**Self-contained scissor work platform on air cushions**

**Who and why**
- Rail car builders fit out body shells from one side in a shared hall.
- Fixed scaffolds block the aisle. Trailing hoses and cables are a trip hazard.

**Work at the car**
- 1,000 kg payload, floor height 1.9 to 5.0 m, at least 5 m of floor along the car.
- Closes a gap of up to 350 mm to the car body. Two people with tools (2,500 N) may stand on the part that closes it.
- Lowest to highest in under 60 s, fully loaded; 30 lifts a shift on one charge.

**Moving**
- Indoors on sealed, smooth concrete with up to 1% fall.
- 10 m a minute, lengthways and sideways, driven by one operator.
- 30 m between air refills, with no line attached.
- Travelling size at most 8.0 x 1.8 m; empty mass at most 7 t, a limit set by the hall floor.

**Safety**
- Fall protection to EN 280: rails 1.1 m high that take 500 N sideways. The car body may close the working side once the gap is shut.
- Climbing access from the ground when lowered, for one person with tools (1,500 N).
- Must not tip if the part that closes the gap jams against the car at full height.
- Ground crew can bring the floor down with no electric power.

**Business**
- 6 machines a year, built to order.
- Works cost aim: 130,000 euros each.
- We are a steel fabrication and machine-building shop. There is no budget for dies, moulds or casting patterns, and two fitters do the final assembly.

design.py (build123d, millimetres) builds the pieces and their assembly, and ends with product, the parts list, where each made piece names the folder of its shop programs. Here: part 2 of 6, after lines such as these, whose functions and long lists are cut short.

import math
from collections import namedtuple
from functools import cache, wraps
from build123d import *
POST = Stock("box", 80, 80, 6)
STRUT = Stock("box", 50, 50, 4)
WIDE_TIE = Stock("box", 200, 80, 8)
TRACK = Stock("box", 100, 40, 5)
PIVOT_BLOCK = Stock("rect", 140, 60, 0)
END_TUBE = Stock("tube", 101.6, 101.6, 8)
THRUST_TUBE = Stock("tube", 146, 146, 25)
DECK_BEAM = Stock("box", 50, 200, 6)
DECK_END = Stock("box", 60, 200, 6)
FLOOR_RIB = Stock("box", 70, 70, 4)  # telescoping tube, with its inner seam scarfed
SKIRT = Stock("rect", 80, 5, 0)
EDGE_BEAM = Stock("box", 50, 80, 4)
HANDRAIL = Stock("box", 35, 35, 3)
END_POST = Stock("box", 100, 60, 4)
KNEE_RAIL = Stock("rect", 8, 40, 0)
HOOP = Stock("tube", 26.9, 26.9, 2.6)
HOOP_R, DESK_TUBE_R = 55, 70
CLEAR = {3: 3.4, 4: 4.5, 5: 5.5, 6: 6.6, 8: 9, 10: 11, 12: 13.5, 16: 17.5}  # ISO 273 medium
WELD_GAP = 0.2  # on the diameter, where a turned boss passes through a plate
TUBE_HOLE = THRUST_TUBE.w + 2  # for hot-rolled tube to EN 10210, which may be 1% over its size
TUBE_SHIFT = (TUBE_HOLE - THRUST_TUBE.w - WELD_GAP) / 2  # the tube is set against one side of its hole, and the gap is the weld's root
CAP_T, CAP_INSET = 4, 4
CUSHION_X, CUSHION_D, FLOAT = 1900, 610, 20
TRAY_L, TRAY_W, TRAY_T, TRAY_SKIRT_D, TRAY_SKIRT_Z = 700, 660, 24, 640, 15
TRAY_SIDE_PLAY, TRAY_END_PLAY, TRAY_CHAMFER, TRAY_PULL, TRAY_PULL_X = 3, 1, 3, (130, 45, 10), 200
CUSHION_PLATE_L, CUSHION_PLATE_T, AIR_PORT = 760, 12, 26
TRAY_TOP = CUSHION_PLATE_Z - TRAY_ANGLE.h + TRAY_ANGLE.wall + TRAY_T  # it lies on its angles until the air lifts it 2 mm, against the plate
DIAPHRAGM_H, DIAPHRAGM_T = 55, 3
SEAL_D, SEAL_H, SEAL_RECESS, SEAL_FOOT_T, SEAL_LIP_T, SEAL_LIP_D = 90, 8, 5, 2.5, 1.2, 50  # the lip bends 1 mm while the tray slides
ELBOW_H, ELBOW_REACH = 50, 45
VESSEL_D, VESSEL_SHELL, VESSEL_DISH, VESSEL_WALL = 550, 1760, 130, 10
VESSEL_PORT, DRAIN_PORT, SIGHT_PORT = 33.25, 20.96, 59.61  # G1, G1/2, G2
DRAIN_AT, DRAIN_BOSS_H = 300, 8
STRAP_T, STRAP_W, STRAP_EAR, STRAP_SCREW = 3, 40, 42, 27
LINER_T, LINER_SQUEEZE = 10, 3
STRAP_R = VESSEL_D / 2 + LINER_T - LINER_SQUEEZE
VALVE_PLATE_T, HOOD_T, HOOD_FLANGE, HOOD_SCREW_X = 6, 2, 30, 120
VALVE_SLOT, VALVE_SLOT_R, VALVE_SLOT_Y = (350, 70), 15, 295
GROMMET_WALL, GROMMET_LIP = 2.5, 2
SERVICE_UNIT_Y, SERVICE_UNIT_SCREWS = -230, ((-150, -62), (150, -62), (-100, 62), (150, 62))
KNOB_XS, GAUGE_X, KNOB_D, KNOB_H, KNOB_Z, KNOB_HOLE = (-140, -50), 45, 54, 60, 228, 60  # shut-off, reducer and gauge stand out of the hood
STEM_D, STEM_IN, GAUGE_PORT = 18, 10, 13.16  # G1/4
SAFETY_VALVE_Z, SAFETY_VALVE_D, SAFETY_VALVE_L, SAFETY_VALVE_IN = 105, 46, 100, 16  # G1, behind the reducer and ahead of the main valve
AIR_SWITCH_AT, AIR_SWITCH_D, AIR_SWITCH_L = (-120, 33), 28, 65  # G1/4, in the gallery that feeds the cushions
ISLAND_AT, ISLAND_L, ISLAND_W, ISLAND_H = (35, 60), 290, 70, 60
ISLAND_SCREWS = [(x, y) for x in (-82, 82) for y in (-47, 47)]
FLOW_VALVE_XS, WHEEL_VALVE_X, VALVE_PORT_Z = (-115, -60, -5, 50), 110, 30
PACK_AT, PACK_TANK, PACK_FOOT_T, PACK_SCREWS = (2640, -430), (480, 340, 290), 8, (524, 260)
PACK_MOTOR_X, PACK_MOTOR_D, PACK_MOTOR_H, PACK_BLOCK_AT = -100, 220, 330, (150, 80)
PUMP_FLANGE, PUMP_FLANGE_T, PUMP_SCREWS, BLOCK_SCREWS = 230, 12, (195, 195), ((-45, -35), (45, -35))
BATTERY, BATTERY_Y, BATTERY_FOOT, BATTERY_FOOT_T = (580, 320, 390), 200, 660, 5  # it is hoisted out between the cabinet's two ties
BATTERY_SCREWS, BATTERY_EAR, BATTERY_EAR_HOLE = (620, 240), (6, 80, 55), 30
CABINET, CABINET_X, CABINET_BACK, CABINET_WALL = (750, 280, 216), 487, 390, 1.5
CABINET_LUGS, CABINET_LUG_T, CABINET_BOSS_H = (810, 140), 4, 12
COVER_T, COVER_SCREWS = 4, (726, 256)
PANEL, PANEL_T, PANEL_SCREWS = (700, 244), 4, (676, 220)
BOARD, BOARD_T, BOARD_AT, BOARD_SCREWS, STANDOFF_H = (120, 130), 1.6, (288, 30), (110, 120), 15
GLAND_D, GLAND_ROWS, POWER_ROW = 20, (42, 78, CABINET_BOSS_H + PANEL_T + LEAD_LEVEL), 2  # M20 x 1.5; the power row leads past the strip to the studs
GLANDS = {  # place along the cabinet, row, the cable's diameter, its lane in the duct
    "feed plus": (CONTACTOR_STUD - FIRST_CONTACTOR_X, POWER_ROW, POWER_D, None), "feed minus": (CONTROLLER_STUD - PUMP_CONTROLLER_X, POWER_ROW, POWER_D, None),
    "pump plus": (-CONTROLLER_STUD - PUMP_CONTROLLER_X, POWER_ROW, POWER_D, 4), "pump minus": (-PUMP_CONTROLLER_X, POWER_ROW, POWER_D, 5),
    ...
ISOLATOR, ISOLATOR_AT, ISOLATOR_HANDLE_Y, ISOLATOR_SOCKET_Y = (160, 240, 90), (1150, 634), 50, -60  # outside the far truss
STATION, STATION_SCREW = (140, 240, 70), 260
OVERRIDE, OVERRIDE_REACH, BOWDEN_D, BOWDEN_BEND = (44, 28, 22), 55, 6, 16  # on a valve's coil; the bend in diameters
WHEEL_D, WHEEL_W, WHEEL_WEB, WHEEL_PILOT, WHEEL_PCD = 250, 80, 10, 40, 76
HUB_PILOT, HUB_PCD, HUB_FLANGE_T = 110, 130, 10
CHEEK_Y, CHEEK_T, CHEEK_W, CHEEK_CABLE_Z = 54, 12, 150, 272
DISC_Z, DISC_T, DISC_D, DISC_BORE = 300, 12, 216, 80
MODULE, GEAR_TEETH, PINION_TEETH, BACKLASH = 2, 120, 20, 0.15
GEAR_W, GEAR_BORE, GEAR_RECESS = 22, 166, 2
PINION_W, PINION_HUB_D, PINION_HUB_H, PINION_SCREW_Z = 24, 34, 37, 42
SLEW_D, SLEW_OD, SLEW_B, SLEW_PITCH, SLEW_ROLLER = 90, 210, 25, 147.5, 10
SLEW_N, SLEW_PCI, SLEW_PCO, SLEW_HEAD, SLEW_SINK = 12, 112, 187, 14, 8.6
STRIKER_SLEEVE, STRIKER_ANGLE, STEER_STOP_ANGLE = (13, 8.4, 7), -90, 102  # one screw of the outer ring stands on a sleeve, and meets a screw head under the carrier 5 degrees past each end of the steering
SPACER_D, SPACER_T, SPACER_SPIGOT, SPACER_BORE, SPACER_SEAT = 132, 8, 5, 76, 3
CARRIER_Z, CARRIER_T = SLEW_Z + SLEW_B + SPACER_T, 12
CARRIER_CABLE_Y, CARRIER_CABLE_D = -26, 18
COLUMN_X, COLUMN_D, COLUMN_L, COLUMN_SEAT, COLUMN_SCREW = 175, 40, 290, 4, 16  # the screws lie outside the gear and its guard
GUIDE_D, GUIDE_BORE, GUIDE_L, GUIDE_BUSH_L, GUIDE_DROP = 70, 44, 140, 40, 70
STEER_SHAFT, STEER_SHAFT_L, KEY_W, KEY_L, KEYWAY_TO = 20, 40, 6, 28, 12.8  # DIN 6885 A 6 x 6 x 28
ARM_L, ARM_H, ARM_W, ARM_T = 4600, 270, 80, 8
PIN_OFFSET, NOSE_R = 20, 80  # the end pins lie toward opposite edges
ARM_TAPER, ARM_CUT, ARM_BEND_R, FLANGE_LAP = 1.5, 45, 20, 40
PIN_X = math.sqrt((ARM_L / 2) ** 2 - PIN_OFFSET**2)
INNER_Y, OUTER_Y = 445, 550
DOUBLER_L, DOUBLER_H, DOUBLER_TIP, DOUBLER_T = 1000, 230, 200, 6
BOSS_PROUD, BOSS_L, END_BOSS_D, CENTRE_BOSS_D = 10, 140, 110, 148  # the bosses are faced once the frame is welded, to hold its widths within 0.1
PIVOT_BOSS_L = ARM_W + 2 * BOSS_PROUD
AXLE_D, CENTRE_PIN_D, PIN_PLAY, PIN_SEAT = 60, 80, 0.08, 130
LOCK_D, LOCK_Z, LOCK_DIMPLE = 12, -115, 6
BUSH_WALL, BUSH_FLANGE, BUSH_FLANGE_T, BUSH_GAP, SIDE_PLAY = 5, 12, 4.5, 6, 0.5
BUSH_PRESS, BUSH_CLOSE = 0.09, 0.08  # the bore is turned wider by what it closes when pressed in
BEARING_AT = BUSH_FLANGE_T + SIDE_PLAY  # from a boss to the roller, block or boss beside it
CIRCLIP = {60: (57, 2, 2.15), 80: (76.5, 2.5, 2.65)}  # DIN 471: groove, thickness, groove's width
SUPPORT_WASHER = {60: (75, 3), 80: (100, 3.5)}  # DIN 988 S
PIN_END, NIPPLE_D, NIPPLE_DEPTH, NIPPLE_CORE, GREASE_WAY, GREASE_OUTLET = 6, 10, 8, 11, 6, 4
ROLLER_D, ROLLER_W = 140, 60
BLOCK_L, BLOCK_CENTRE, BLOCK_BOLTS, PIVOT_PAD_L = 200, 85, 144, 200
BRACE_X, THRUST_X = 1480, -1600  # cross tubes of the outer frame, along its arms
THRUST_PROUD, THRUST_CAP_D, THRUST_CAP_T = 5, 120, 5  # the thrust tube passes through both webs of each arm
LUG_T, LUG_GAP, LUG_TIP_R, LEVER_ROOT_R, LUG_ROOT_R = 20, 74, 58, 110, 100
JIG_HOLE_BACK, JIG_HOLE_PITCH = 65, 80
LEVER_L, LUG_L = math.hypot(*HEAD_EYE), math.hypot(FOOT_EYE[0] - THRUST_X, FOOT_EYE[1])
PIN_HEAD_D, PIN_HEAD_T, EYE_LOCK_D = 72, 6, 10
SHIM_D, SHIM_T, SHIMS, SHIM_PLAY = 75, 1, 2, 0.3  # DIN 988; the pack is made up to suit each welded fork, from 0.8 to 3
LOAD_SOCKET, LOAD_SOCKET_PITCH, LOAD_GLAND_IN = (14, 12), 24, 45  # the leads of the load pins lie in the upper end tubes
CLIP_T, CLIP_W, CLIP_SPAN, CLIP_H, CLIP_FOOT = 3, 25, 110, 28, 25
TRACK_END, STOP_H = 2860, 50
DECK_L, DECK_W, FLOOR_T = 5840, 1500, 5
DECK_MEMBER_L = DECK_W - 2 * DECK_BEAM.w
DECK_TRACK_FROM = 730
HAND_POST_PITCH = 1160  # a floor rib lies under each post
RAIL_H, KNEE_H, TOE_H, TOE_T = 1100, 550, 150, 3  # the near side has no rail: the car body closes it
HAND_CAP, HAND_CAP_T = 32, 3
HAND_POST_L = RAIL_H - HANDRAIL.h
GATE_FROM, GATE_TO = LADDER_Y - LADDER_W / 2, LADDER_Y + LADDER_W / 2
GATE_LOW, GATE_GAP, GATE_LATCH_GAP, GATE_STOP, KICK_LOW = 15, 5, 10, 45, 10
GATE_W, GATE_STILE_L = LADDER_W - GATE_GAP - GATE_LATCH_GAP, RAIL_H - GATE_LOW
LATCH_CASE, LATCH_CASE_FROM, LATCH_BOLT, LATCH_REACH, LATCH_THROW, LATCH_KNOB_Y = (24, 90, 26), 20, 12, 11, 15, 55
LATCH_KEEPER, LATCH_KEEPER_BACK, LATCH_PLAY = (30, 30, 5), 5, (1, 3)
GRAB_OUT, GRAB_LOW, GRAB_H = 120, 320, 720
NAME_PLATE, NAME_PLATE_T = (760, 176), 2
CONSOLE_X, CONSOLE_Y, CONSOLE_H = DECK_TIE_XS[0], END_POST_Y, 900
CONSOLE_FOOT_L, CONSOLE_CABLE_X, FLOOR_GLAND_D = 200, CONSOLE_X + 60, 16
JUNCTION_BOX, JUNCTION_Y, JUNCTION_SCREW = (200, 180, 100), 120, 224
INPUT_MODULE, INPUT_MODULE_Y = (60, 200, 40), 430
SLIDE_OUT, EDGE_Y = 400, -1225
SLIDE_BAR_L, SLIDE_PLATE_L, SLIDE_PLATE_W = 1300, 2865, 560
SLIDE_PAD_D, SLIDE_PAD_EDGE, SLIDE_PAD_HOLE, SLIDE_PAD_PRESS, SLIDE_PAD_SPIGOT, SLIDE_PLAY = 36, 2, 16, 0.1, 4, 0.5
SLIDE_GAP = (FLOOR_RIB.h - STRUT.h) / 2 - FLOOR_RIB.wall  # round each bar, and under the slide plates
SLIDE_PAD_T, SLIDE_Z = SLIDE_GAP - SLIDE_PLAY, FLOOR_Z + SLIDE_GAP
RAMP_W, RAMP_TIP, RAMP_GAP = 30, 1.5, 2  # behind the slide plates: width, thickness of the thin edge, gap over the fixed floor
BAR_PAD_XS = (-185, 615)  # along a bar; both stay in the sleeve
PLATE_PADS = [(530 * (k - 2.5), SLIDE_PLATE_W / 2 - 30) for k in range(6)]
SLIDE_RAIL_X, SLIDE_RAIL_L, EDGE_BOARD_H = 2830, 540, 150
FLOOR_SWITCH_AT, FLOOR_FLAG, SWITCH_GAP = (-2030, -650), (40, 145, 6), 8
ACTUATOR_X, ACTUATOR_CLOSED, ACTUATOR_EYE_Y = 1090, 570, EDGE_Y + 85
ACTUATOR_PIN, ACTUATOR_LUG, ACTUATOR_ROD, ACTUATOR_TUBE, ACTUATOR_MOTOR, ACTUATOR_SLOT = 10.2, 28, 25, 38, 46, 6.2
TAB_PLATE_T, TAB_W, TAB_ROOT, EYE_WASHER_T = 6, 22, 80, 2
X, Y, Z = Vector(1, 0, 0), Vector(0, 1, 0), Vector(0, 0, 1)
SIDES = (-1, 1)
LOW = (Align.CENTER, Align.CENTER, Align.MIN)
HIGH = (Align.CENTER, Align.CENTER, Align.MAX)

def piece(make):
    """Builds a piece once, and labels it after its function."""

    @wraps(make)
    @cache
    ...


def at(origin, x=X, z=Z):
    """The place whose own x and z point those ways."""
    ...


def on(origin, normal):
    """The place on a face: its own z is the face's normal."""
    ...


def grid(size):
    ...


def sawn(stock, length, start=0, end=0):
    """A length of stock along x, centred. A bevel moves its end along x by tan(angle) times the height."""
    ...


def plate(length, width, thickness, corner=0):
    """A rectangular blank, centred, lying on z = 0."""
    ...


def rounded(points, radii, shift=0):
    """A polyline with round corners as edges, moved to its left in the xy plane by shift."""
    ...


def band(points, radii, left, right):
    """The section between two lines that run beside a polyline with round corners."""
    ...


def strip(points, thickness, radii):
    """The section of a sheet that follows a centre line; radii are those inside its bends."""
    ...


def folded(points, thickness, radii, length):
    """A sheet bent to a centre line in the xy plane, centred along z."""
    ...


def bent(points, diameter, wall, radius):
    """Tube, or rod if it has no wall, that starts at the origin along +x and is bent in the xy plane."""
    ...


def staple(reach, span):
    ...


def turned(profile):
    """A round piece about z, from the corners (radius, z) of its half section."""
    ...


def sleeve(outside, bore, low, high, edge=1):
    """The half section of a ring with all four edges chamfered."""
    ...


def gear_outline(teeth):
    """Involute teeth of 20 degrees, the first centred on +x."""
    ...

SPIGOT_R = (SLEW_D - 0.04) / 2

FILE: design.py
SPACER_TOP = SPACER_T + SPACER_SEAT - 0.5
SPACER_PROFILE = [  # one spigot enters the bearing, the other the carrier
    (SPACER_BORE / 2, -SPACER_SPIGOT), (SPIGOT_R - 0.5, -SPACER_SPIGOT), (SPIGOT_R, 0.5 - SPACER_SPIGOT), (SPIGOT_R, 0), (SPACER_D / 2, 0),
    (SPACER_D / 2, SPACER_T), (SPIGOT_R, SPACER_T), (SPIGOT_R, SPACER_TOP - 0.5), (SPIGOT_R - 0.5, SPACER_TOP), (SPACER_BORE / 2, SPACER_TOP),
]


@piece
def make_bearing_spacer():
    with BuildPart() as spacer:
        add(turned(SPACER_PROFILE))
        with PolarLocations(SLEW_PCI / 2, SLEW_N):
            Hole(CLEAR[8] / 2)
    return spacer.part


GEAR_TIP, PINION_TIP = MODULE * (GEAR_TEETH / 2 + 1), MODULE * (PINION_TEETH / 2 + 1)
GEAR_PROFILE = [(GEAR_BORE / 2, 0), (GEAR_TIP, 0), (GEAR_TIP, GEAR_W), (SLEW_OD / 2, GEAR_W), (SLEW_OD / 2, GEAR_W - GEAR_RECESS), (GEAR_BORE / 2, GEAR_W - GEAR_RECESS)]
PINION_PROFILE = [(STEER_SHAFT / 2, 0), (PINION_TIP, 0), (PINION_TIP, PINION_W), (PINION_HUB_D / 2, PINION_W), (PINION_HUB_D / 2, PINION_W + PINION_HUB_H), (STEER_SHAFT / 2, PINION_W + PINION_HUB_H)]


@piece
def make_steering_gear():
    with BuildPart() as gear:
        with BuildSketch():
            add(gear_outline(GEAR_TEETH))
            Circle(GEAR_BORE / 2, mode=Mode.SUBTRACT)
        extrude(amount=GEAR_W)
        with Locations((0, 0, GEAR_W)):
            Hole(SLEW_OD / 2, GEAR_RECESS)  # centres it on the bearing's outer ring, H7
        with PolarLocations(SLEW_PCO / 2, SLEW_N):
            Hole(CLEAR[8] / 2)
    return gear.part


@piece
def make_steering_pinion():
    with BuildPart() as pinion:
        with BuildSketch():
            add(gear_outline(PINION_TEETH))
        extrude(amount=PINION_W)
        Cylinder(PINION_HUB_D / 2, PINION_W + PINION_HUB_H, align=LOW)
        Hole(STEER_SHAFT / 2)
        Box(KEYWAY_TO, KEY_W, PINION_W + PINION_HUB_H, align=(Align.MIN, Align.CENTER, Align.MIN), mode=Mode.SUBTRACT)  # DIN 6885
        with Locations(on((0, PINION_HUB_D / 2, PINION_SCREW_Z), Y)):
            Hole(6 / 2, PINION_HUB_D / 2)  # M6; the set screw holds it along the shaft
    return pinion.part


@piece
def make_swivel_disc():
    with BuildPart() as disc:
        Cylinder(DISC_D / 2, DISC_T, align=LOW)
        Hole(DISC_BORE / 2)
        with PolarLocations(SLEW_PCO / 2, SLEW_N):
            Hole(8 / 2)  # M8
    return disc.part


@piece
def make_wheel_cheek():
    with BuildPart() as cheek:
        with BuildSketch():
            Circle(CHEEK_W / 2)
            Rectangle(CHEEK_W, DISC_Z - WHEEL_D / 2, align=(Align.CENTER, Align.MIN))
        extrude(amount=CHEEK_T)
        Hole(HUB_PILOT / 2)
        with PolarLocations(HUB_PCD / 2, 6):
            Hole(8 / 2)  # M8
        with Locations((0, CHEEK_CABLE_Z - WHEEL_D / 2)):
            Hole(28 / 2)  # the motor's cable
    return cheek.part


# ================================================================ scissors; an arm lies in the xy plane
def arm_edge(lead, lap):
    """Half of an arm's outline, counterclockwise, and its corners' radii. It begins lead past one nose and ends lap past the other."""
    taper, cut = math.radians(ARM_TAPER), math.radians(ARM_CUT)
    top = Vector(PIN_X + NOSE_R * math.sin(taper), PIN_OFFSET + NOSE_R * math.cos(taper))
    fall = Vector(math.cos(taper), -math.sin(taper))
    knee = top.X - (ARM_H / 2 - top.Y) / math.tan(taper)
    tip = top + fall * NOSE_R / math.tan((cut + taper) / 2)
    run = (tip.Y + ARM_H / 2 - (tip.X - knee) * math.tan(taper)) / (math.tan(cut) - math.tan(taper))
    corner = tip - Vector(run, run * math.tan(cut))
    points = [fall * lead - top, (-knee, -ARM_H / 2), (knee, -ARM_H / 2), corner, tip, top - fall * lap]
    return points, [ARM_BEND_R + ARM_T] * 3 + [NOSE_R]


@piece
def make_arm_web():
    half = rounded(*arm_edge(FLANGE_LAP, FLANGE_LAP))
    with BuildPart() as web:
        with BuildSketch():
            add(Face(Wire(half + [edge.rotate(Axis.Z, 180) for edge in half])))
        extrude(amount=ARM_T)
        Hole((CENTRE_BOSS_D + WELD_GAP) / 2)
        with Locations([(s * PIN_X, s * PIN_OFFSET) for s in SIDES]):
            Hole((END_BOSS_D + WELD_GAP) / 2)
    return web.part


@piece
def make_outer_arm_web():
    with BuildPart() as web:
        add(make_arm_web())
        with Locations((THRUST_X + TUBE_SHIFT, 0)):
            Hole(TUBE_HOLE / 2)
    return web.part


@piece
def make_arm_flange():  # two of them close the box, each round one nose
    with BuildPart() as flange:
        with BuildSketch():
            add(band(*arm_edge(FLANGE_LAP + 1, FLANGE_LAP), 0, ARM_T))
        extrude(amount=ARM_W / 2 - ARM_T, both=True)
    return flange.part


@piece
def make_doubler():
    with BuildPart() as doubler:
        with BuildSketch() as flat:
            tip, shoulder, half = DOUBLER_L / 2, DOUBLER_L / 2 - DOUBLER_TIP, DOUBLER_H / 2
            Polygon((-tip, 0), (-shoulder, -half), (shoulder, -half), (tip, 0), (shoulder, half), (-shoulder, half), align=None)
            fillet(flat.vertices(), 60)
        extrude(amount=DOUBLER_T)
        Hole((CENTRE_BOSS_D + WELD_GAP) / 2)
    return doubler.part


END_BOSS_PROFILE = sleeve(END_BOSS_D, AXLE_D, -BOSS_L, 0)
CENTRE_BOSS_PROFILE = sleeve(CENTRE_BOSS_D, CENTRE_PIN_D, -BOSS_L, 0)
PIVOT_BOSS_PROFILE = sleeve(CENTRE_BOSS_D, CENTRE_PIN_D + 2 * BUSH_WALL, -PIVOT_BOSS_L, 0)


def pin_boss(profile, outside):
    with BuildPart() as boss:
        add(turned(profile))
        with Locations(on((outside / 2, 0, LOCK_Z), X)):
            Hole(LOCK_D / 2, outside / 2)  # M12, for the locking screw
    return boss.part


@piece
def make_end_boss():
    return pin_boss(END_BOSS_PROFILE, END_BOSS_D)


@piece
def make_centre_boss():
    return pin_boss(CENTRE_BOSS_PROFILE, CENTRE_BOSS_D)


@piece
def make_pivot_boss():
    return turned(PIVOT_BOSS_PROFILE)


def boss_face(arm_y):
    return arm_y + ARM_W / 2 + BOSS_PROUD


INNER_GLAND_AT, OUTER_GLAND_AT = (s * (boss_face(arm_y) - BOSS_L - LOAD_GLAND_IN) for s, arm_y in zip(SIDES, (INNER_Y, OUTER_Y)))  # both at the far end


def end_tube(arm_y, gland_at):
    with BuildPart() as tube:
        add(sawn(END_TUBE, 2 * (boss_face(arm_y) - BOSS_L)))
        with Locations(on((gland_at, END_TUBE.w / 2, 0), Y)):
            Hole(GLAND_D / 2, END_TUBE.w / 2)  # M20 x 1.5, for the load pins' lead; in a lower tube it is a drain
    return tube.part


@piece
def make_inner_end_tube():
    return end_tube(INNER_Y, INNER_GLAND_AT)


@piece
def make_outer_end_tube():
    return end_tube(OUTER_Y, OUTER_GLAND_AT)


@piece
def make_brace_tube():
    return sawn(END_TUBE, 2 * OUTER_Y - ARM_W)


@piece
def make_centre_tube():
    return sawn(THRUST_TUBE, 2 * (boss_face(INNER_Y) - BOSS_L))


@piece
def make_thrust_tube():
    return sawn(THRUST_TUBE, 2 * (OUTER_Y + THRUST_PROUD) + ARM_W)


@piece
def make_thrust_cap():  # it lies on the tube's sawn end
    with BuildPart() as cap:
        Cylinder(THRUST_CAP_D / 2, THRUST_CAP_T, align=LOW)
    return cap.part


def flank_normal(root, length):
    lean = math.asin((root - LUG_TIP_R) / length)
    return Vector(math.sin(lean), math.cos(lean))


def lug(root, length):
    normal = flank_normal(root, length)
    flank = [(x + r * normal.X, r * normal.Y) for x, r in ((0, root), (length, LUG_TIP_R))]
    with BuildPart() as sheet:
        with BuildSketch():
            with BuildLine():
                Line(*flank)
                ThreePointArc(flank[1], (length + LUG_TIP_R, 0), (flank[1][0], -flank[1][1]))
                Line(*[(x, -y) for x, y in flank])
                ThreePointArc(flank[0], (-root, 0), (flank[0][0], -flank[0][1]))
            make_face()
        extrude(amount=LUG_T)
        with Locations((-TUBE_SHIFT, 0)):
            Hole(TUBE_HOLE / 2)
        with Locations((length, 0)):
            Hole(AXLE_D / 2)  # H8
        with Locations((length - JIG_HOLE_BACK, 0)), GridLocations(0, JIG_HOLE_PITCH, 1, 2):
            Hole(CLEAR[8] / 2)  # for the welding and boring jig
        with Locations(at((*flank[1], LUG_T / 2), Z, normal)):
            Hole(EYE_LOCK_D / 2, LUG_TIP_R)  # M10, for the locking screw
    return sheet.part


@piece
def make_lift_lever():
    return lug(LEVER_ROOT_R, LEVER_L)


@piece
def make_cylinder_lug():
    return lug(LUG_ROOT_R, LUG_L)


@piece
def make_hose_clip():
    side, foot, top = (CLIP_SPAN + CLIP_T) / 2, CLIP_SPAN / 2 + CLIP_FOOT, CLIP_H + CLIP_T / 2
    return folded([(-foot, CLIP_T / 2), (-side, CLIP_T / 2), (-side, top), (side, top), (side, CLIP_T / 2), (foot, CLIP_T / 2)], CLIP_T, [CLIP_T] * 4, CLIP_W)


def clip_seat(diameter, width):
    """Where the circlip lies on a pin that carries a bearing of that width, from the boss that holds the pin."""
    return width + 2 * BEARING_AT + SUPPORT_WASHER[diameter][1]


def pin_top(diameter, width):
    return clip_seat(diameter, width) + CIRCLIP[diameter][2] + PIN_END


def pin_profile(diameter, width):
    r, seat, top, (groove, _, slot) = (diameter - PIN_PLAY) / 2, clip_seat(diameter, width), pin_top(diameter, width), CIRCLIP[diameter]
    return [(0, -PIN_SEAT), (r - 1, -PIN_SEAT), (r, 2 - PIN_SEAT), (r, seat), (groove / 2, seat), (groove / 2, seat + slot), (r, seat + slot), (r, top - 1), (r - 1, top), (0, top)]


def grease_depth(diameter, width):
    return pin_top(diameter, width) - BEARING_AT - width / 2 + GREASE_WAY


def drilled_pin(profile, diameter, depth, lock_d, lock_z):
    top = profile[-1][1]
    with BuildPart() as pin:
        add(turned(profile))
        with Locations((0, 0, top)):
            Hole(GREASE_WAY / 2, depth)
            Hole((NIPPLE_D - 1) / 2, NIPPLE_CORE)
            Hole(NIPPLE_D / 2, NIPPLE_DEPTH)  # M10 x 1, DIN 71412
        with Locations(on((diameter / 2, 0, top - depth + GREASE_WAY), X)):
            Hole(GREASE_OUTLET / 2, diameter / 2)  # the grease comes out in the middle of the bearing
        with Locations(on((diameter / 2, 0, lock_z), X)):
            Hole((lock_d + 0.5) / 2, LOCK_DIMPLE)  # the locking screw enters here
    return pin.part


def greased_pin(diameter, width):
    return drilled_pin(pin_profile(diameter, width), diameter, grease_depth(diameter, width), LOCK_D, LOCK_Z)


@piece
def make_axle():
    return greased_pin(AXLE_D, ROLLER_W)


@piece
def make_centre_pin():
    return greased_pin(CENTRE_PIN_D, PIVOT_BOSS_L)


def bush_profile(bore, width):
    r, outside, flange, end = (bore + BUSH_CLOSE) / 2, bore / 2 + BUSH_WALL + BUSH_PRESS / 2, bore / 2 + BUSH_FLANGE, (BUSH_GAP - width) / 2
    return [(r + 1, end), (outside - 0.5, end), (outside, end + 1.5), (outside, 0), (flange, 0), (flange, BUSH_FLANGE_T), (r + 1, BUSH_FLANGE_T), (r, BUSH_FLANGE_T - 1), (r, end + 1)]


@piece
def make_axle_bush():
    return turned(bush_profile(AXLE_D, ROLLER_W))


@piece
def make_centre_bush():
    return turned(bush_profile(CENTRE_PIN_D, PIVOT_BOSS_L))


ROLLER_PROFILE = sleeve(ROLLER_D, AXLE_D + 2 * BUSH_WALL, 0, ROLLER_W)


@piece
def make_roller():
    return turned(ROLLER_PROFILE)


BLOCK_BORE_Y = BLOCK_CENTRE - PIVOT_BLOCK.w / 2


@piece
def make_pivot_block():  # it stands on its -y face
    with BuildPart() as block:
        add(sawn(PIVOT_BLOCK, BLOCK_L))
        with Locations((0, BLOCK_BORE_Y, 0)):
            Hole(AXLE_D / 2 + BUSH_WALL)  # H7
        with Locations([on((s * BLOCK_BOLTS / 2, 0, 0), Y) for s in SIDES]):
            Hole(CLEAR[16] / 2)
    return block.part


EYE_FORK_W = LUG_GAP + 2 * LUG_T
CYLINDER_PIN_GRIP = EYE_FORK_W + SHIMS * SHIM_T + SHIM_PLAY
EYE_GREASE_DEPTH = PIN_HEAD_T + EYE_FORK_W / 2 + GREASE_WAY


def cylinder_pin_profile():
    r, seat, (groove, _, slot) = (AXLE_D - PIN_PLAY) / 2, -CYLINDER_PIN_GRIP, CIRCLIP[AXLE_D]
    end = seat - slot - PIN_END
    return [(0, end), (r - 1, end), (r, end + 1), (r, seat - slot), (groove / 2, seat - slot), (groove / 2, seat), (r, seat), (r, 0), (PIN_HEAD_D / 2, 0), (PIN_HEAD_D / 2, PIN_HEAD_T - 1), (PIN_HEAD_D / 2 - 1, PIN_HEAD_T), (0, PIN_HEAD_T)]


@piece
def make_cylinder_pin():
    return drilled_pin(cylinder_pin_profile(), AXLE_D, EYE_GREASE_DEPTH, EYE_LOCK_D, -LUG_T / 2)


# ================================================================ deck
@piece
def make_deck_beam():
    return sawn(DECK_BEAM, DECK_L)


@piece
def make_deck_end():
    return sawn(DECK_END, DECK_MEMBER_L)


@piece
def make_beam_cap():
    return plate(DECK_BEAM.w - 2 * CAP_INSET, DECK_BEAM.h - 2 * CAP_INSET, CAP_T, 5)


@piece
def make_deck_tie():
    return sawn(POST, DECK_MEMBER_L)


@piece
def make_pivot_beam():
    with BuildPart() as beam:
        add(sawn(WIDE_TIE, DECK_MEMBER_L))
        with Locations([on((y + s * JUNCTION_SCREW / 2, WIDE_TIE.w / 2, 0), Y) for y in (JUNCTION_Y, INPUT_MODULE_Y) for s in SIDES]):
            Hole(6 / 2, WIDE_TIE.wall)  # M6, for the junction box and the input module
    return beam.part


@piece
def make_deck_track():
    return sawn(TRACK, TRACK_END - DECK_TRACK_FROM)


@piece
def make_floor_rib():  # five of them are also the sleeves of the slide bars
    return sawn(FLOOR_RIB, DECK_W)


@piece
def make_floor_plate():  # plain plate; its paint is sanded against slipping, except in the lanes of the slide pads
    with BuildPart() as sheet:
        add(plate(DECK_L / 2, DECK_W, FLOOR_T))
        with Locations((CONSOLE_CABLE_X + DECK_L / 4, CONSOLE_Y)):
            Hole(FLOOR_GLAND_D / 2)  # M16 x 1.5, for the console's cable; in the other plate it is a drain
    return sheet.part


@piece
def make_deck_skirt():  # it closes the far side between beam and floor
    return sawn(SKIRT, DECK_L)


@piece
def make_console_post():
    return sawn(END_POST, CONSOLE_H)


@piece
def make_console_foot():  # it lies on a deck tie, under the post
    return sawn(FLOOR_RIB, CONSOLE_FOOT_L)


@piece
def make_hand_post():
    return sawn(HANDRAIL, HAND_POST_L)


@piece
def make_end_post():
    return sawn(END_POST, HAND_POST_L)


@piece
def make_long_handrail():
    return sawn(HANDRAIL, DECK_L)


@piece
def make_end_handrail():
    return sawn(HANDRAIL, DECK_W - HANDRAIL.w)


@piece
def make_short_handrail():
    return sawn(HANDRAIL, DECK_W / 2 + GATE_FROM)


@piece
def make_gate_handrail():
    return sawn(HANDRAIL, DECK_W / 2 - HANDRAIL.w - GATE_TO)


@piece
def make_handrail_cap():
    return plate(HAND_CAP, HAND_CAP, HAND_CAP_T, 3)


@piece
def make_long_knee_rail():
    return sawn(KNEE_RAIL, DECK_L)


@piece
def make_end_knee_rail():
    return sawn(KNEE_RAIL, DECK_W)


@piece
def make_short_knee_rail():  # it runs on past the post, and the gate shuts against it
    return sawn(KNEE_RAIL, DECK_W / 2 + GATE_FROM + GATE_STOP)


@piece
def make_long_toe_board():
    return plate(DECK_L / 2, TOE_H, TOE_T, 3)


@piece
def make_end_toe_board():
    return plate(DECK_W, TOE_H, TOE_T, 3)


@piece
def make_short_toe_board():
    return plate(DECK_W / 2 + GATE_FROM, TOE_H, TOE_T, 3)


@piece
def make_corner_toe_board():
    return plate(DECK_W / 2 - GATE_TO, TOE_H, TOE_T, 3)


GRAB_LINE = staple(GRAB_OUT, GRAB_H)


@piece
def make_grab_hoop():
    return bent(GRAB_LINE, HOOP.w, HOOP.wall, HOOP_R)


@piece
def make_gate_rail():
    return sawn(HANDRAIL, GATE_W - 2 * HANDRAIL.w)


@piece
def make_gate_stile():
    return sawn(HANDRAIL, GATE_STILE_L)


@piece
def make_kick_plate():
    return plate(GATE_W, TOE_H - KICK_LOW, TOE_T, 3)


@piece
def make_latch_keeper():  # the bolt enters at the origin
    with BuildPart() as keeper:
        with BuildSketch() as flat:
            with Locations((-LATCH_CASE[0] / 2, 0)):
                Rectangle(*LATCH_KEEPER[:2], align=(Align.MIN, Align.CENTER))
            fillet(flat.vertices().group_by(Axis.X)[-1], 5)
            Rectangle(*(LATCH_BOLT + 2 * play for play in LATCH_PLAY), mode=Mode.SUBTRACT)
        extrude(amount=LATCH_KEEPER[2])
    return keeper.part


@piece
def make_name_plate():
    return plate(*NAME_PLATE, NAME_PLATE_T, 5)

@piece
def make_edge_beam():
    return sawn(EDGE_BEAM, DECK_L)


def bar_pads(faces):
    """The places of a slide bar's pads, on those of its faces."""
    return [on(x * X + face * STRUT.w / 2, face) for x in BAR_PAD_XS for face in faces]


def slide_bar(faces):  # the bars are welded to the edge beam while they lie in their own sleeves
    with BuildPart() as bar:
        add(sawn(STRUT, SLIDE_BAR_L))
        with Locations(bar_pads(faces)):
            Hole(SLIDE_PAD_HOLE / 2, STRUT.wall)  # H7
    return bar.part


SLIDE_BAR_FACES, MIDDLE_BAR_FACES = (-Z, Z), (-Z, Z, -Y, Y)


@piece
def make_slide_bar():  # it floats sideways in its sleeve
    return slide_bar(SLIDE_BAR_FACES)


@piece
def make_middle_bar():  # it alone guides the floor sideways
    return slide_bar(MIDDLE_BAR_FACES)


PAD_SPIGOT_R = (SLIDE_PAD_HOLE + SLIDE_PAD_PRESS) / 2
SLIDE_PAD_PROFILE = [
    (0, SLIDE_PAD_T), (SLIDE_PAD_D / 2 - SLIDE_PAD_EDGE, SLIDE_PAD_T), (SLIDE_PAD_D / 2, SLIDE_PAD_T - SLIDE_PAD_EDGE), (SLIDE_PAD_D / 2, 0),
    (PAD_SPIGOT_R, 0), (PAD_SPIGOT_R, 0.5 - SLIDE_PAD_SPIGOT), (PAD_SPIGOT_R - 0.5, -SLIDE_PAD_SPIGOT), (0, -SLIDE_PAD_SPIGOT),
]


@piece
def make_slide_pad():  # a wearing part, changed with the floor drawn right out
    return turned(SLIDE_PAD_PROFILE)


@piece
def make_slide_plate():  # plain plate with sanded paint; its rear edge runs on pads
    with BuildPart() as sheet:
        add(plate(SLIDE_PLATE_L, SLIDE_PLATE_W, FLOOR_T))
        with Locations(PLATE_PADS):
            Hole(SLIDE_PAD_HOLE / 2)  # H7
    return sheet.part


@piece
def make_ramp_strip():  # planed from flat bar 30 x 10; it leads feet over the slide plate's rear edge
    with BuildPart() as ramp:
        with BuildSketch(Plane.YZ):
            Polygon((0, 0), (RAMP_W, 0), (RAMP_W, RAMP_TIP), (0, SLIDE_GAP + FLOOR_T - RAMP_GAP), align=None)
        extrude(amount=SLIDE_PLATE_L / 2, both=True)
    return ramp.part


@piece
def make_floor_flag():  # it lies under the floor switch only while the floor is in
    return plate(*FLOOR_FLAG)


@piece
def make_edge_board():
    return plate(SLIDE_PLATE_L, EDGE_BOARD_H, TOE_T, 3)


@piece
def make_slide_handrail():
    return sawn(HANDRAIL, SLIDE_RAIL_L)


@piece
def make_slide_knee_rail():
    return sawn(KNEE_RAIL, SLIDE_RAIL_L)


@piece
def make_slide_toe_board():  # it still laps the deck's toe board when the floor is out
    return plate(SLIDE_RAIL_L, TOE_H, TOE_T, 3)


def actuator_tab(reach, root):
    with BuildPart() as tab:
        with BuildSketch():
            Circle(TAB_W / 2)
            Polygon((0, -TAB_W / 2), (reach, -TAB_W / 2), (reach, root - TAB_W / 2), (0, TAB_W / 2), align=None)
        extrude(amount=TAB_PLATE_T)
        Hole(ACTUATOR_PIN / 2)
    return tab.part


@piece
def make_front_tab():
    return actuator_tab(ACTUATOR_EYE_Y - EDGE_Y - EDGE_BEAM.w, TAB_W)


@piece
def make_rear_tab():  # the thrust bends it, so it widens toward its rib
    return actuator_tab(HAND_POST_PITCH - FLOOR_RIB.w / 2 - ACTUATOR_X, TAB_ROOT)


# ================================================================ bought parts
SCREWS = {  # standard, thread, length; class 8.8 or better (the column screws 10.9, at 280 N m), with thread locker in the drives and at all pins
    "Guard screw": ("ISO4762", 8, 16), "Retainer screw": ("ISO4762", 8, 16), "Strap screw": ("ISO4762", 8, 16),
    "Battery screw": ("ISO4762", 8, 16), "Pack screw": ("ISO4762", 8, 20), "Pump screw": ("ISO4762", 8, 20), "Block screw": ("ISO4762", 8, 90),
    "Lock valve screw": ("ISO4762", 8, 60), "Cabinet screw": ("ISO4762", 6, 12),
    "Cover screw": ("ISO4762", 6, 12), "Panel screw": ("ISO4762", 6, 12), "Device screw": ("ISO4762", 4, 8),
    "Board screw": ("ISO4762", 3, 6), "Valve screw": ("ISO4762", 6, 12), "Hood screw": ("ISO4762", 6, 8),
    "Tape head screw": ("ISO4762", 5, 12), "Switch screw": ("ISO4762", 5, 12), "Station screw": ("ISO4762", 5, 8),
    "Beacon screw": ("ISO4762", 5, 12), "Release screw": ("ISO4762", 6, 12),
    "Junction screw": ("ISO4762", 6, 12), "Outer ring screw": ("ISO4762", 8, 45), "Inner ring screw": ("ISO4762", 8, 35),
    "Column screw": ("ISO4762", COLUMN_SCREW, 35), "Rod screw": ("ISO4762", 12, 25), "Steering motor screw": ("ISO4762", 6, 20), "Gear guard screw": ("ISO4762", 6, 12),
    "Hub screw": ("ISO4762", 8, 20), "Wheel screw": ("ISO4762", 8, 20), "Press screw": ("ISO4762", 10, 25), "Striker screw": ("ISO4762", 8, 55), "Steering stop screw": ("ISO4762", 6, 12),
    "Pivot bolt": ("ISO4762", 16, 160), "Rest bolt": ("ISO4017", 20, 60), "Front eye bolt": ("ISO4017", 10, 40), "Rear eye bolt": ("ISO4017", 10, 45),
    "Pinion screw": ("ISO4026", 6, 6), "Axle lock screw": ("ISO4026", 12, 30), "Centre lock screw": ("ISO4026", 12, 45), "Eye lock screw": ("ISO4026", 10, 30),
}
SOCKET = {3: (5.5, 2.5), 4: (7, 3), 5: (8.5, 4), 6: (10, 5), 8: (13, 6), 10: (16, 8), 12: (18, 10), 16: (24, 14)}  # head, key
HEXAGON = {10: (16, 6.4), 20: (30, 12.5)}  # across flats, head's height


@cache
def make_screw(name):
    standard, d, length = SCREWS[name]
    with BuildPart() as screw:
        Cylinder(d / 2, length, align=HIGH)
        chamfer(screw.edges().group_by(Axis.Z)[0], min(0.6, 0.12 * d))
        if standard == "ISO4017":
            with BuildSketch():
                RegularPolygon(HEXAGON[d][0] / 2, 6, major_radius=False)
            extrude(amount=HEXAGON[d][1])
        else:
            top, key = (d, SOCKET[d][1]) if standard == "ISO4762" else (0, d / 2)
            if top:
                Cylinder(SOCKET[d][0] / 2, d, align=LOW)
                chamfer(screw.edges().group_by(Axis.Z)[-1], 0.09 * d)
            with BuildSketch(Plane.XY.offset(top)):
                RegularPolygon(key / 2, 6, major_radius=False)
            extrude(amount=-0.55 * d, mode=Mode.SUBTRACT)
    screw.part.label = name
    return screw.part


def nut(d, height, collar=0):
    with BuildPart() as body:
        with BuildSketch():
            RegularPolygon(HEXAGON[d][0] / 2, 6, major_radius=False)
        extrude(amount=height)
        if collar:
            Cylinder(HEXAGON[d][0] / 2 - 0.5, height + collar, align=LOW)
        Hole(d / 2)
    return body.part


@piece
def make_rest_nut():
    return nut(20, 10)


@piece
def make_actuator_nut():
    return nut(10, 8.4, 3)


@piece
def make_eye_washer():
    with BuildPart() as washer:
        Cylinder(20 / 2, EYE_WASHER_T, align=LOW)
        Hole(10.5 / 2)
    return washer.part


@piece
def make_striker_sleeve():
    outside, bore, length = STRIKER_SLEEVE
    with BuildPart() as spacer:
        Cylinder(outside / 2, length, align=LOW)
        Hole(bore / 2)
    return spacer.part


def grommet(outline, thickness, lip):
    """Rubber that lines an opening in a plate on z = 0, with a lip on each face; outline draws the opening, grown by a length."""
    with BuildPart() as lining:
        for grown, low, height, mode in ((lip, -GROMMET_LIP, GROMMET_LIP, Mode.ADD), (0, 0, thickness, Mode.ADD), (lip, thickness, GROMMET_LIP, Mode.ADD),
                                         (-GROMMET_WALL, -GROMMET_LIP, thickness + 2 * GROMMET_LIP, Mode.SUBTRACT)):
            with BuildSketch(Plane.XY.offset(low)):
                outline(grown)
            extrude(amount=height, mode=mode)
    return lining.part


@piece
def make_slot_trim():
    return grommet(lambda grown: RectangleRounded(*(size + 2 * grown for size in VALVE_SLOT), VALVE_SLOT_R + grown), VALVE_PLATE_T, 3)


@piece
def make_carrier_grommet():
    return grommet(lambda grown: Circle(CARRIER_CABLE_D / 2 + grown), CARRIER_T - SPACER_SEAT, 1.5)


@piece
def make_standoff():
    with BuildPart() as post:
        with BuildSketch():
            RegularPolygon(5.5 / 2, 6, major_radius=False)
        extrude(amount=STANDOFF_H)
        Cylinder(3 / 2, 6, align=HIGH)
        with Locations((0, 0, STANDOFF_H)):
            Hole(3 / 2, 7)
    return post.part


def circlip(diameter):
    groove, thickness, _ = CIRCLIP[diameter]
    with BuildPart() as ring:
        with BuildSketch():
            with Locations((0, 1.2)):
                Circle(groove / 2 + 4.7)
            with Locations((0, -groove / 2)):
                RectangleRounded(18, 14, 2)
            Circle(groove / 2, mode=Mode.SUBTRACT)
            with Locations((0, -groove / 2)):
                Rectangle(6.3, 20, mode=Mode.SUBTRACT)
            with Locations([(s * 6, -groove / 2 - 4) for s in SIDES]):
                Circle(1.25, mode=Mode.SUBTRACT)
        extrude(amount=thickness)
    return ring.part


@piece
def make_axle_circlip():
    return circlip(AXLE_D)


@piece
def make_pin_circlip():
    return circlip(AXLE_D)


@piece
def make_centre_circlip():
    return circlip(CENTRE_PIN_D)


def support_washer(diameter):
    with BuildPart() as washer:
        Cylinder(SUPPORT_WASHER[diameter][0] / 2, SUPPORT_WASHER[diameter][1], align=LOW)
        Hole(diameter / 2 + 0.1)
    return washer.part


@piece
def make_axle_washer():
    return support_washer(AXLE_D)


@piece
def make_centre_washer():
    return support_washer(CENTRE_PIN_D)


@piece
def make_pin_shim():
    with BuildPart() as shim:
        Cylinder(SHIM_D / 2, SHIM_T, align=LOW)
        Hole(AXLE_D / 2 + 0.03)
    return shim.part


LOAD_SOCKETS = [(0, s * LOAD_SOCKET_PITCH / 2, -PIN_SEAT - LOAD_SOCKET[1]) for s in SIDES]


@piece
def make_load_pin():  # it has an axle's sizes, and measures the shear between its boss and its roller or block
    with BuildPart() as pin:
        add(greased_pin(AXLE_D, ROLLER_W))
        with Locations(LOAD_SOCKETS):
            Cylinder(LOAD_SOCKET[0] / 2, LOAD_SOCKET[1], align=LOW)  # M12 sockets, bus in and out
    return pin.part


@piece
def make_grease_nipple():  # its head points to +x
    with BuildPart() as nipple:
        with BuildSketch():
            RegularPolygon(11 / 2, 6, major_radius=False, rotation=30)
        extrude(amount=14)
        Cylinder(NIPPLE_D / 2, 5.5, align=HIGH)
        with Locations(on((5.5, 0, 9), X)):
            add(turned([(0, 0), (3, 0), (2.45, 1.4), (2.45, 2.8), (3.25, 3.8), (3.25, 4.9), (1.6, 7.5), (0, 7.5)]))
        with Locations((0, 0, -5.5)):
            Hole(2.5 / 2, 14)
    return nipple.part


@piece
def make_guide_bush():
    return turned(sleeve(GUIDE_BORE, COLUMN_D, 0, GUIDE_BUSH_L, 0.4))


@piece
def make_cushion_tray():
    span, reach, rod = TRAY_PULL
    with BuildPart() as tray:
        with Locations((0, 0, TRAY_TOP)):
            Box(TRAY_L, TRAY_W, TRAY_T, align=HIGH)
        chamfer(tray.edges().filter_by(Axis.Z, reverse=True), TRAY_CHAMFER)
        with Locations((0, 0, TRAY_TOP)):
            Cylinder(TRAY_SKIRT_D / 2, TRAY_TOP - TRAY_SKIRT_Z, align=HIGH)
        with Locations([at((s * TRAY_PULL_X - span / 2, -TRAY_W / 2, TRAY_TOP - TRAY_T / 2), -Y) for s in SIDES]):
            add(bent(staple(reach, span), rod, 0, 1.5 * rod))  # the pulls
        Cylinder(CUSHION_D / 2 + 0.1, DIAPHRAGM_H, align=LOW, mode=Mode.SUBTRACT)
        Hole(AIR_PORT / 2)
        with Locations((0, 0, TRAY_TOP)):
            Hole(SEAL_D / 2, SEAL_RECESS)
    return tray.part


@piece
def make_inlet_seal():  # a soft lip over an open groove; the air inside presses it onto the cushion plate
    rim, tip, root = SEAL_D / 2, SEAL_LIP_D / 2, SEAL_RECESS - 1
    return turned([(tip + 5, 0), (rim, 0), (rim, root), (tip + 2, SEAL_H), (tip, SEAL_H - SEAL_LIP_T / 2), (tip + 2, SEAL_H - SEAL_LIP_T), (rim - 4, root - SEAL_LIP_T / 2), (rim - 4, SEAL_FOOT_T), (tip + 5, SEAL_FOOT_T)])


@piece
def make_diaphragm():  # it lies slack on the floor; the hole feeds the chamber under it
    rim, sole = (CUSHION_D - DIAPHRAGM_T) / 2, DIAPHRAGM_T / 2
    with BuildPart() as skin:
        with BuildSketch(Plane.XZ):
            add(strip([(rim, DIAPHRAGM_H), (rim, sole), (220, sole), (80, 40), (12, 40)], DIAPHRAGM_T, (25, 100, 60)))
        revolve(axis=Axis.Z)
    return skin.part


@piece
def make_air_elbow():
    with BuildPart() as elbow:
        Cylinder(20, ELBOW_H + 20, align=LOW)
        with Locations(on((0, 0, ELBOW_H), Y)):
            Cylinder(13, ELBOW_REACH, align=LOW)
            Cylinder(8, ELBOW_REACH, align=LOW, mode=Mode.SUBTRACT)
        Cylinder(AIR_PORT / 2, ELBOW_H + 14, align=LOW, mode=Mode.SUBTRACT)
    return elbow.part


VESSEL_END = VESSEL_SHELL / 2 + VESSEL_DISH + 20
SIGHT_BOSS, DRAIN_BOSS = on((0, 0, -VESSEL_END), -Z), on((0, -VESSEL_D / 2 - DRAIN_BOSS_H, DRAIN_AT), -Y)  # in the blind end, and at the lowest line


@piece
def make_air_vessel():
    with BuildPart() as vessel:
        with BuildSketch(Plane.XZ):
            for wall, mode in ((0, Mode.ADD), (VESSEL_WALL, Mode.SUBTRACT)):
                Rectangle(VESSEL_D - 2 * wall, VESSEL_SHELL, mode=mode)
                with Locations([(0, s * VESSEL_SHELL / 2) for s in SIDES]):
                    Ellipse(VESSEL_D / 2 - wall, VESSEL_DISH - wall, mode=mode)
            Rectangle(VESSEL_D, 2 * VESSEL_END, align=(Align.MIN, Align.CENTER), mode=Mode.INTERSECT)
        revolve(axis=Axis.Z)
        with Locations((0, 0, VESSEL_END)):
            Cylinder(30, 28, align=HIGH)
            Hole(VESSEL_PORT / 2, 40)
        with Locations(SIGHT_BOSS):
            Cylinder(42, 28, align=HIGH)
            Hole(SIGHT_PORT / 2, 40)
        with Locations(DRAIN_BOSS):
            Cylinder(18, DRAIN_BOSS_H + VESSEL_WALL - 1, align=HIGH)
            Hole(DRAIN_PORT / 2, DRAIN_BOSS_H + 2 * VESSEL_WALL)
    return vessel.part


@piece
def make_inspection_plug():
    with BuildPart() as plug:
        Cylinder(SIGHT_PORT / 2, 20, align=HIGH)
        Cylinder(75 / 2, 5, align=LOW)
        with BuildSketch():
            RegularPolygon(36 / 2, 6, major_radius=False)
        extrude(amount=20)
    return plug.part


@piece
def make_drain_cock():
    with BuildPart() as cock:
        Cylinder(DRAIN_PORT / 2, 12, align=HIGH)
        with BuildSketch():
            RegularPolygon(27 / 2, 6, major_radius=False)
        extrude(amount=34)
        Cylinder(6, 48, align=LOW)
        with Locations(on((0, 0, 20), X)):
            Cylinder(5, 22, align=LOW)
        with Locations((22, 0, 20)):
            Box(8, 44, 12)  # its wing handle
        with Locations((0, 0, -12), (0, 0, 48)):
            Hole(4, 18)
    return cock.part


@piece
def make_strap_liner():
    with BuildPart() as liner:
        Cylinder(STRAP_R, STRAP_W)
        Hole(STRAP_R - LINER_T)
        split(bisect_by=Plane.XZ, keep=Keep.BOTTOM)
    return liner.part


@piece
def make_vessel_head():  # shut-off valve, safety valve, gauge, vent and charging coupling on one block
    with BuildPart() as head:
        Cylinder(VESSEL_PORT / 2, 18, align=HIGH)
        Box(56, 56, 80, align=LOW)
        with Locations(on((0, 28, 22), Y)):
            Cylinder(14, 85, align=LOW)
        with Locations(on((0, 28, 60), Y)):
            Cylinder(7, 25, align=LOW)
        with Locations((0, 83, 60)):
            Cylinder(31, 28)
        with Locations(on((0, 0, 40), X)):
            Cylinder(13, 100)
        with Locations(on((0, -28, 40), -Y)):
            Cylinder(8, 35, align=LOW)
        with Locations((0, 0, 80)):
            Cylinder(6, 14, align=LOW)
        with Locations((0, 0, 94)):
            Cylinder(30, 10, align=LOW)
        with Locations((0, 0, -18)):
            Cylinder(8, 66, align=LOW, mode=Mode.SUBTRACT)
        with Locations(on((0, 0, 40), X)):
            Hole(7)
    return head.part


SERVICE_INLET, SERVICE_OUTLET, SERVICE_TAP = (-145, 55, 110), (ISLAND_AT[0], 55, 35), (0, 55, 110)  # the tap lies ahead of the main valve
SAFETY_PORT = on((GAUGE_X, 40, SAFETY_VALVE_Z), Y)
AIR_SWITCH_PORT = on((AIR_SWITCH_AT[0], -ISLAND_W / 2, AIR_SWITCH_AT[1]), -Y)


@piece
def make_service_unit():  # lockable shut-off, filter, reducer and main pilot valve
    with BuildPart() as unit:
        Box(330, 150, 6, align=LOW)
        with Locations((KNOB_XS[0], 0, 6), (GAUGE_X, 0, 6), (125, 0, 6)):
            Box(64, 80, 134, align=LOW)
        with Locations((-45, 0, 110)):
            Box(126, 80, 60)
        with Locations((KNOB_XS[1], 0, 6)):
            Cylinder(34, 200, align=LOW)
        with Locations((KNOB_XS[0], 0, 140)):
            Cylinder(24, 30, align=LOW)
        with Locations([(x, 0, 140) for x in KNOB_XS]):
            Cylinder(STEM_D / 2, KNOB_Z + STEM_IN - 140, align=LOW)  # splined
        with Locations((GAUGE_X, 0, KNOB_Z)):
            Cylinder(GAUGE_PORT, KNOB_Z - 140, align=HIGH)
            Hole(GAUGE_PORT / 2, STEM_IN + 4)
        with Locations((85, 0, 110)):
            Box(20, 70, 50)
        with Locations((125, 0, 140)):
            Box(36, 40, 45, align=LOW)
        with Locations(on(SERVICE_TAP, Y)):
            Cylinder(6, 16, align=HIGH)
        with Locations([on(port, Y) for port in (SERVICE_INLET, SERVICE_OUTLET)]):
            Cylinder(16, 16, align=HIGH)
        with Locations(SAFETY_PORT):
            Hole(VESSEL_PORT / 2, SAFETY_VALVE_IN + 4)
        with Locations(list(SERVICE_UNIT_SCREWS)):
            Hole(CLEAR[6] / 2, 6)
    return unit.part


@piece
def make_safety_valve():  # at 7.7 bar it passes 0.65 kg/s, and the reducer's seat, wide open at 40 bar, 0.39
    with BuildPart() as body:
        Cylinder(VESSEL_PORT / 2, SAFETY_VALVE_IN, align=HIGH)
        with BuildSketch():
            RegularPolygon(41 / 2, 6, major_radius=False)
        extrude(amount=14)
        with Locations((0, 0, 14)):
            Cylinder(SAFETY_VALVE_D / 2, SAFETY_VALVE_L - 32, align=LOW)
        Cylinder(12, SAFETY_VALVE_L, align=LOW)  # the lifting nut, for trying it
        with Locations((0, 0, -SAFETY_VALVE_IN)):
            Hole(24 / 2, SAFETY_VALVE_IN + 10)
        with Locations([on((0, 0, 32), way) for way in (X, Y)]):
            Hole(16 / 2)  # it blows off here
    return body.part


@piece
def make_air_switch():
    with BuildPart() as switch:
        Cylinder(GAUGE_PORT / 2, STEM_IN, align=HIGH)
        with BuildSketch():
            RegularPolygon(27 / 2, 6, major_radius=False)
        extrude(amount=10)
        with Locations((0, 0, 10)):
            Cylinder(AIR_SWITCH_D / 2, AIR_SWITCH_L - 22, align=LOW)
        Cylinder(6, AIR_SWITCH_L, align=LOW)  # M12 socket
        with Locations((0, 0, -STEM_IN)):
            Hole(3 / 2, STEM_IN)
    return switch.part


@piece
def make_air_knob():
    with BuildPart() as knob:
        Cylinder(KNOB_D / 2, KNOB_H, align=LOW)
        fillet(knob.edges().group_by(Axis.Z)[-1], 5)
        with Locations((0, 0, 20)), PolarLocations(KNOB_D / 2 + 3, 6):
            Cylinder(7, KNOB_H, align=LOW, mode=Mode.SUBTRACT)
        Cylinder(STEM_D / 2, STEM_IN, align=LOW, mode=Mode.SUBTRACT)
    return knob.part


@piece
def make_air_gauge():  # its dial faces -y
    with BuildPart() as gauge:
        Cylinder(KNOB_D / 2, 12, align=LOW)
        Box(14, 14, 24, align=LOW)
        Cylinder(GAUGE_PORT / 2, STEM_IN, align=HIGH)
        with Locations(on((0, 0, 42), -Y)):
            Cylinder(50 / 2, 20)
            with Locations((0, 0, 10)):
                Hole(44 / 2, 2)
    return gauge.part


@piece
def make_valve_manifold():
    with BuildPart() as block:
        Box(ISLAND_L, ISLAND_W + 46, 6, align=LOW)
        Box(ISLAND_L, ISLAND_W, ISLAND_H, align=LOW)
        with Locations(on((0, -ISLAND_W / 2, SERVICE_OUTLET[2]), -Y)):
            Cylinder(16, 15, align=LOW)
        with Locations(AIR_SWITCH_PORT):
            Hole(GAUGE_PORT / 2, STEM_IN + 4)
        with Locations(ISLAND_SCREWS):
            Hole(CLEAR[6] / 2, 6)
    return block.part


def valve(ports):
    with BuildPart() as body:
        Box(50, ISLAND_W, 2 * VALVE_PORT_Z, align=LOW)
        with Locations((0, 0, 2 * VALVE_PORT_Z)):
            Cylinder(20, 60, align=LOW)
        for x, z, radius in ports:
            with Locations(on((x, ISLAND_W / 2, z), Y)):
                Cylinder(radius, 15, align=LOW)
    return body.part


WHEEL_VALVE_PORTS = [(x, VALVE_PORT_Z + z) for x, z in grid((22, 24))]


@piece
def make_flow_valve():
    return valve([(0, VALVE_PORT_Z, 13)])


@piece
def make_wheel_valve():
    with BuildPart() as body:
        add(valve([(x, z, 6) for x, z in WHEEL_VALVE_PORTS]))
        with Locations(on((0, -ISLAND_W / 2, VALVE_PORT_Z), -Y)):
            Cylinder(6, 15, align=LOW)  # its own inlet, with a check valve
    return body.part


LID_HOLES = [(x + PACK_MOTOR_X, y) for x, y in grid(PUMP_SCREWS)] + [(x + PACK_BLOCK_AT[0], y + PACK_BLOCK_AT[1]) for x, y in BLOCK_SCREWS]


@piece
def make_oil_tank():
    with BuildPart() as tank:
        add(plate(PACK_SCREWS[0] + 36, PACK_TANK[1], PACK_FOOT_T, 8))
        with BuildSketch():
            RectangleRounded(*PACK_TANK[:2], 15)
        extrude(amount=PACK_TANK[2])
        with BuildSketch(Plane.XY.offset(PACK_FOOT_T)):
            RectangleRounded(PACK_TANK[0] - 6, PACK_TANK[1] - 6, 12)
        extrude(amount=PACK_TANK[2] - 2 * PACK_FOOT_T, mode=Mode.SUBTRACT)
        with Locations((PACK_MOTOR_X, 0, PACK_TANK[2] - PACK_FOOT_T)):  # the gear pump hangs in the oil
            Box(90, 110, 130, align=HIGH)
            Cylinder(14, 240, align=HIGH)
        with Locations((PACK_BLOCK_AT[0], -90, PACK_TANK[2])):  # filler and breather
            Cylinder(35, 45, align=LOW)
            Hole(6, 45)
        with GridLocations(*PACK_SCREWS, 2, 2):
            Hole(CLEAR[8] / 2)
        with Locations([(x, y, PACK_TANK[2]) for x, y in LID_HOLES]):
            Hole(8 / 2, PACK_FOOT_T)
    return tank.part


PUMP_TERMINALS = [(s * 25, PACK_MOTOR_D / 2 + 30, 230) for s in SIDES]


@piece
def make_pump_motor():
    r = PACK_MOTOR_D / 2
    with BuildPart() as motor:
        add(turned([(0, 0), (r - 10, 0), (r - 10, 14), (r - 30, 24), (r - 30, 50), (r - 8, 60), (r - 8, 250), (r, 252), (r, PACK_MOTOR_H - 20), (r - 20, PACK_MOTOR_H), (0, PACK_MOTOR_H)]))
        with Locations((0, 0, 155)), PolarLocations(r - 6, 24):
            Box(12, 4, 180)
        with Locations((0, r, 200)):
            Box(100, 60, 96)
        add(plate(PUMP_FLANGE, PUMP_FLANGE, PUMP_FLANGE_T, 16))
        with GridLocations(*PUMP_SCREWS, 2, 2):
            Hole(CLEAR[8] / 2)
    return motor.part


def override():
    """The head on a valve's coil that lifts its poppet when the cable pulls; the cable's adjuster points to +x."""
    with BuildPart() as head:
        Box(*OVERRIDE, align=LOW)
        with Locations(on((0, 0, OVERRIDE[2] / 2), X)):
            Cylinder(6, OVERRIDE_REACH, align=LOW)
    return head.part


OVERRIDE_END = (OVERRIDE_REACH, 0, OVERRIDE[2] / 2)
LIFT_PORTS, LIFT_OVERRIDE = [(s * 30, 65, 40) for s in SIDES], at((0, 0, 140), Y)


@piece
def make_lift_valve_block():  # check, relief and lowering valves, and a throttle
    with BuildPart() as block:
        Box(120, 100, 80, align=LOW)
        with Locations((0, 0, 80)):
            Cylinder(22, 60, align=LOW)
        with Locations(LIFT_OVERRIDE):
            add(override())
        with Locations((-42, 0, 80)):
            Cylinder(13, 45, align=LOW)
        with Locations([on(port, Y) for port in LIFT_PORTS]):
            Cylinder(13, 15, align=HIGH)  # G1/2
        with Locations(list(BLOCK_SCREWS)):
            Hole(CLEAR[8] / 2)
    return block.part


BATTERY_PLUG = (45, 83, 60)
BATTERY_PLUG_X, BATTERY_PLUG_TOP = -(BATTERY[0] + BATTERY_PLUG[0]) / 2, BATTERY[2] - 30
BATTERY_POLES = [(BATTERY_PLUG_X, s * 20, BATTERY_PLUG_TOP) for s in SIDES]


@piece
def make_battery():
    ear_t, ear_w, ear_h = BATTERY_EAR
    with BuildPart() as battery:
        add(plate(BATTERY_FOOT, BATTERY[1], BATTERY_FOOT_T, 6))
        Box(*BATTERY, align=LOW)
        with Locations((0, 0, BATTERY[2])), GridLocations(68, 100, 8, 3):
            Cylinder(14, 10, align=LOW)  # the valves of its 24 sealed cells
        with BuildSketch(*(Plane.YZ.offset(s * (BATTERY[0] - ear_t) / 2) for s in SIDES)):  # the lifting ears
            with Locations((0, BATTERY[2])):
                RectangleRounded(ear_w, 2 * ear_h, 20)
            with Locations((0, BATTERY[2] + ear_h / 2)):
                Circle(BATTERY_EAR_HOLE / 2, mode=Mode.SUBTRACT)
        extrude(amount=ear_t / 2, both=True)
        with Locations((BATTERY_PLUG_X, 0, BATTERY_PLUG_TOP)):
            Box(*BATTERY_PLUG, align=HIGH)  # the plug, for changing the battery
        with GridLocations(*BATTERY_SCREWS, 2, 2):
            Hole(CLEAR[8] / 2)
    return battery.part


@piece
def make_isolator_box():
    with BuildPart() as box:
        add(tabbed(*ISOLATOR, STATION_SCREW, 5))
        with Locations((0, ISOLATOR_SOCKET_Y, ISOLATOR[2])):  # the charging socket
            Cylinder(32, 20, align=LOW)
            with Locations((0, 0, 20)):
                Hole(26, 16)
    return box.part


@piece
def make_isolator_handle():
    with BuildPart() as handle:
        Cylinder(34, 8, align=LOW)
        add(plate(18, 84, 32, 8))
        with Locations(on((0, 28, 20), X)):
            Hole(4)  # for a padlock
    return handle.part


GLAND_PLATE_T = 6
CABINET_LUG_HOLES = [(x, CABINET[2] / 2 - 15 + z) for x, z in grid(CABINET_LUGS)]


@piece
def make_cabinet():  # its back lies on z = 0, y is up
    length, height, depth = CABINET
    with BuildPart() as box:
        Box(*CABINET, align=LOW)
        with Locations((0, (GLAND_PLATE_T - CABINET_WALL) / 2, CABINET_WALL)):
            Box(length - 2 * CABINET_WALL, height - CABINET_WALL - GLAND_PLATE_T, depth, align=LOW, mode=Mode.SUBTRACT)
        with Locations((0, 0, depth)), GridLocations(*COVER_SCREWS, 2, 2):
            Box(22, 22, 16, align=HIGH)
            Hole(6 / 2, 12)
        with Locations((0, 0, CABINET_BOSS_H)), GridLocations(*PANEL_SCREWS, 2, 2):
            Cylinder(8, CABINET_BOSS_H, align=HIGH)
            Hole(6 / 2, 10)
        with Locations([(x - math.copysign(8, x), (height - CABINET_LUG_T) / 2, z) for x, z in CABINET_LUG_HOLES]):
            Box(46, CABINET_LUG_T, 30)
        with Locations([on((x, height / 2, z), Y) for x, z in CABINET_LUG_HOLES]):
            Hole(CLEAR[6] / 2, CABINET_LUG_T)
        with Locations([on((-x, -height / 2, GLAND_ROWS[row]), Y) for x, row, _, _ in GLANDS.values()]):
            Hole(GLAND_D / 2, GLAND_PLATE_T)
    return box.part


@piece
def make_cabinet_cover():
    with BuildPart() as cover:
        add(plate(*CABINET[:2], COVER_T, 3))
        with GridLocations(*COVER_SCREWS, 2, 2):
            Hole(CLEAR[6] / 2)
    return cover.part


def gland(d, bore):
    with BuildPart() as body:
        add(turned([(bore / 2, -8), (d / 2, -8), (d / 2, 7), (d / 2 + 1.5, 7), (d / 2 + 1.5, 20), (d / 2 - 1, 26), (bore / 2, 26)]))
        with BuildSketch():
            RegularPolygon(d / 2 + 2, 6, major_radius=False)
            Circle(bore / 2, mode=Mode.SUBTRACT)
        extrude(amount=6)
    return body.part


@piece
def make_cable_gland():
    return gland(GLAND_D, 13.2)


@piece
def make_floor_gland():
    return gland(FLOOR_GLAND_D, 10.2)
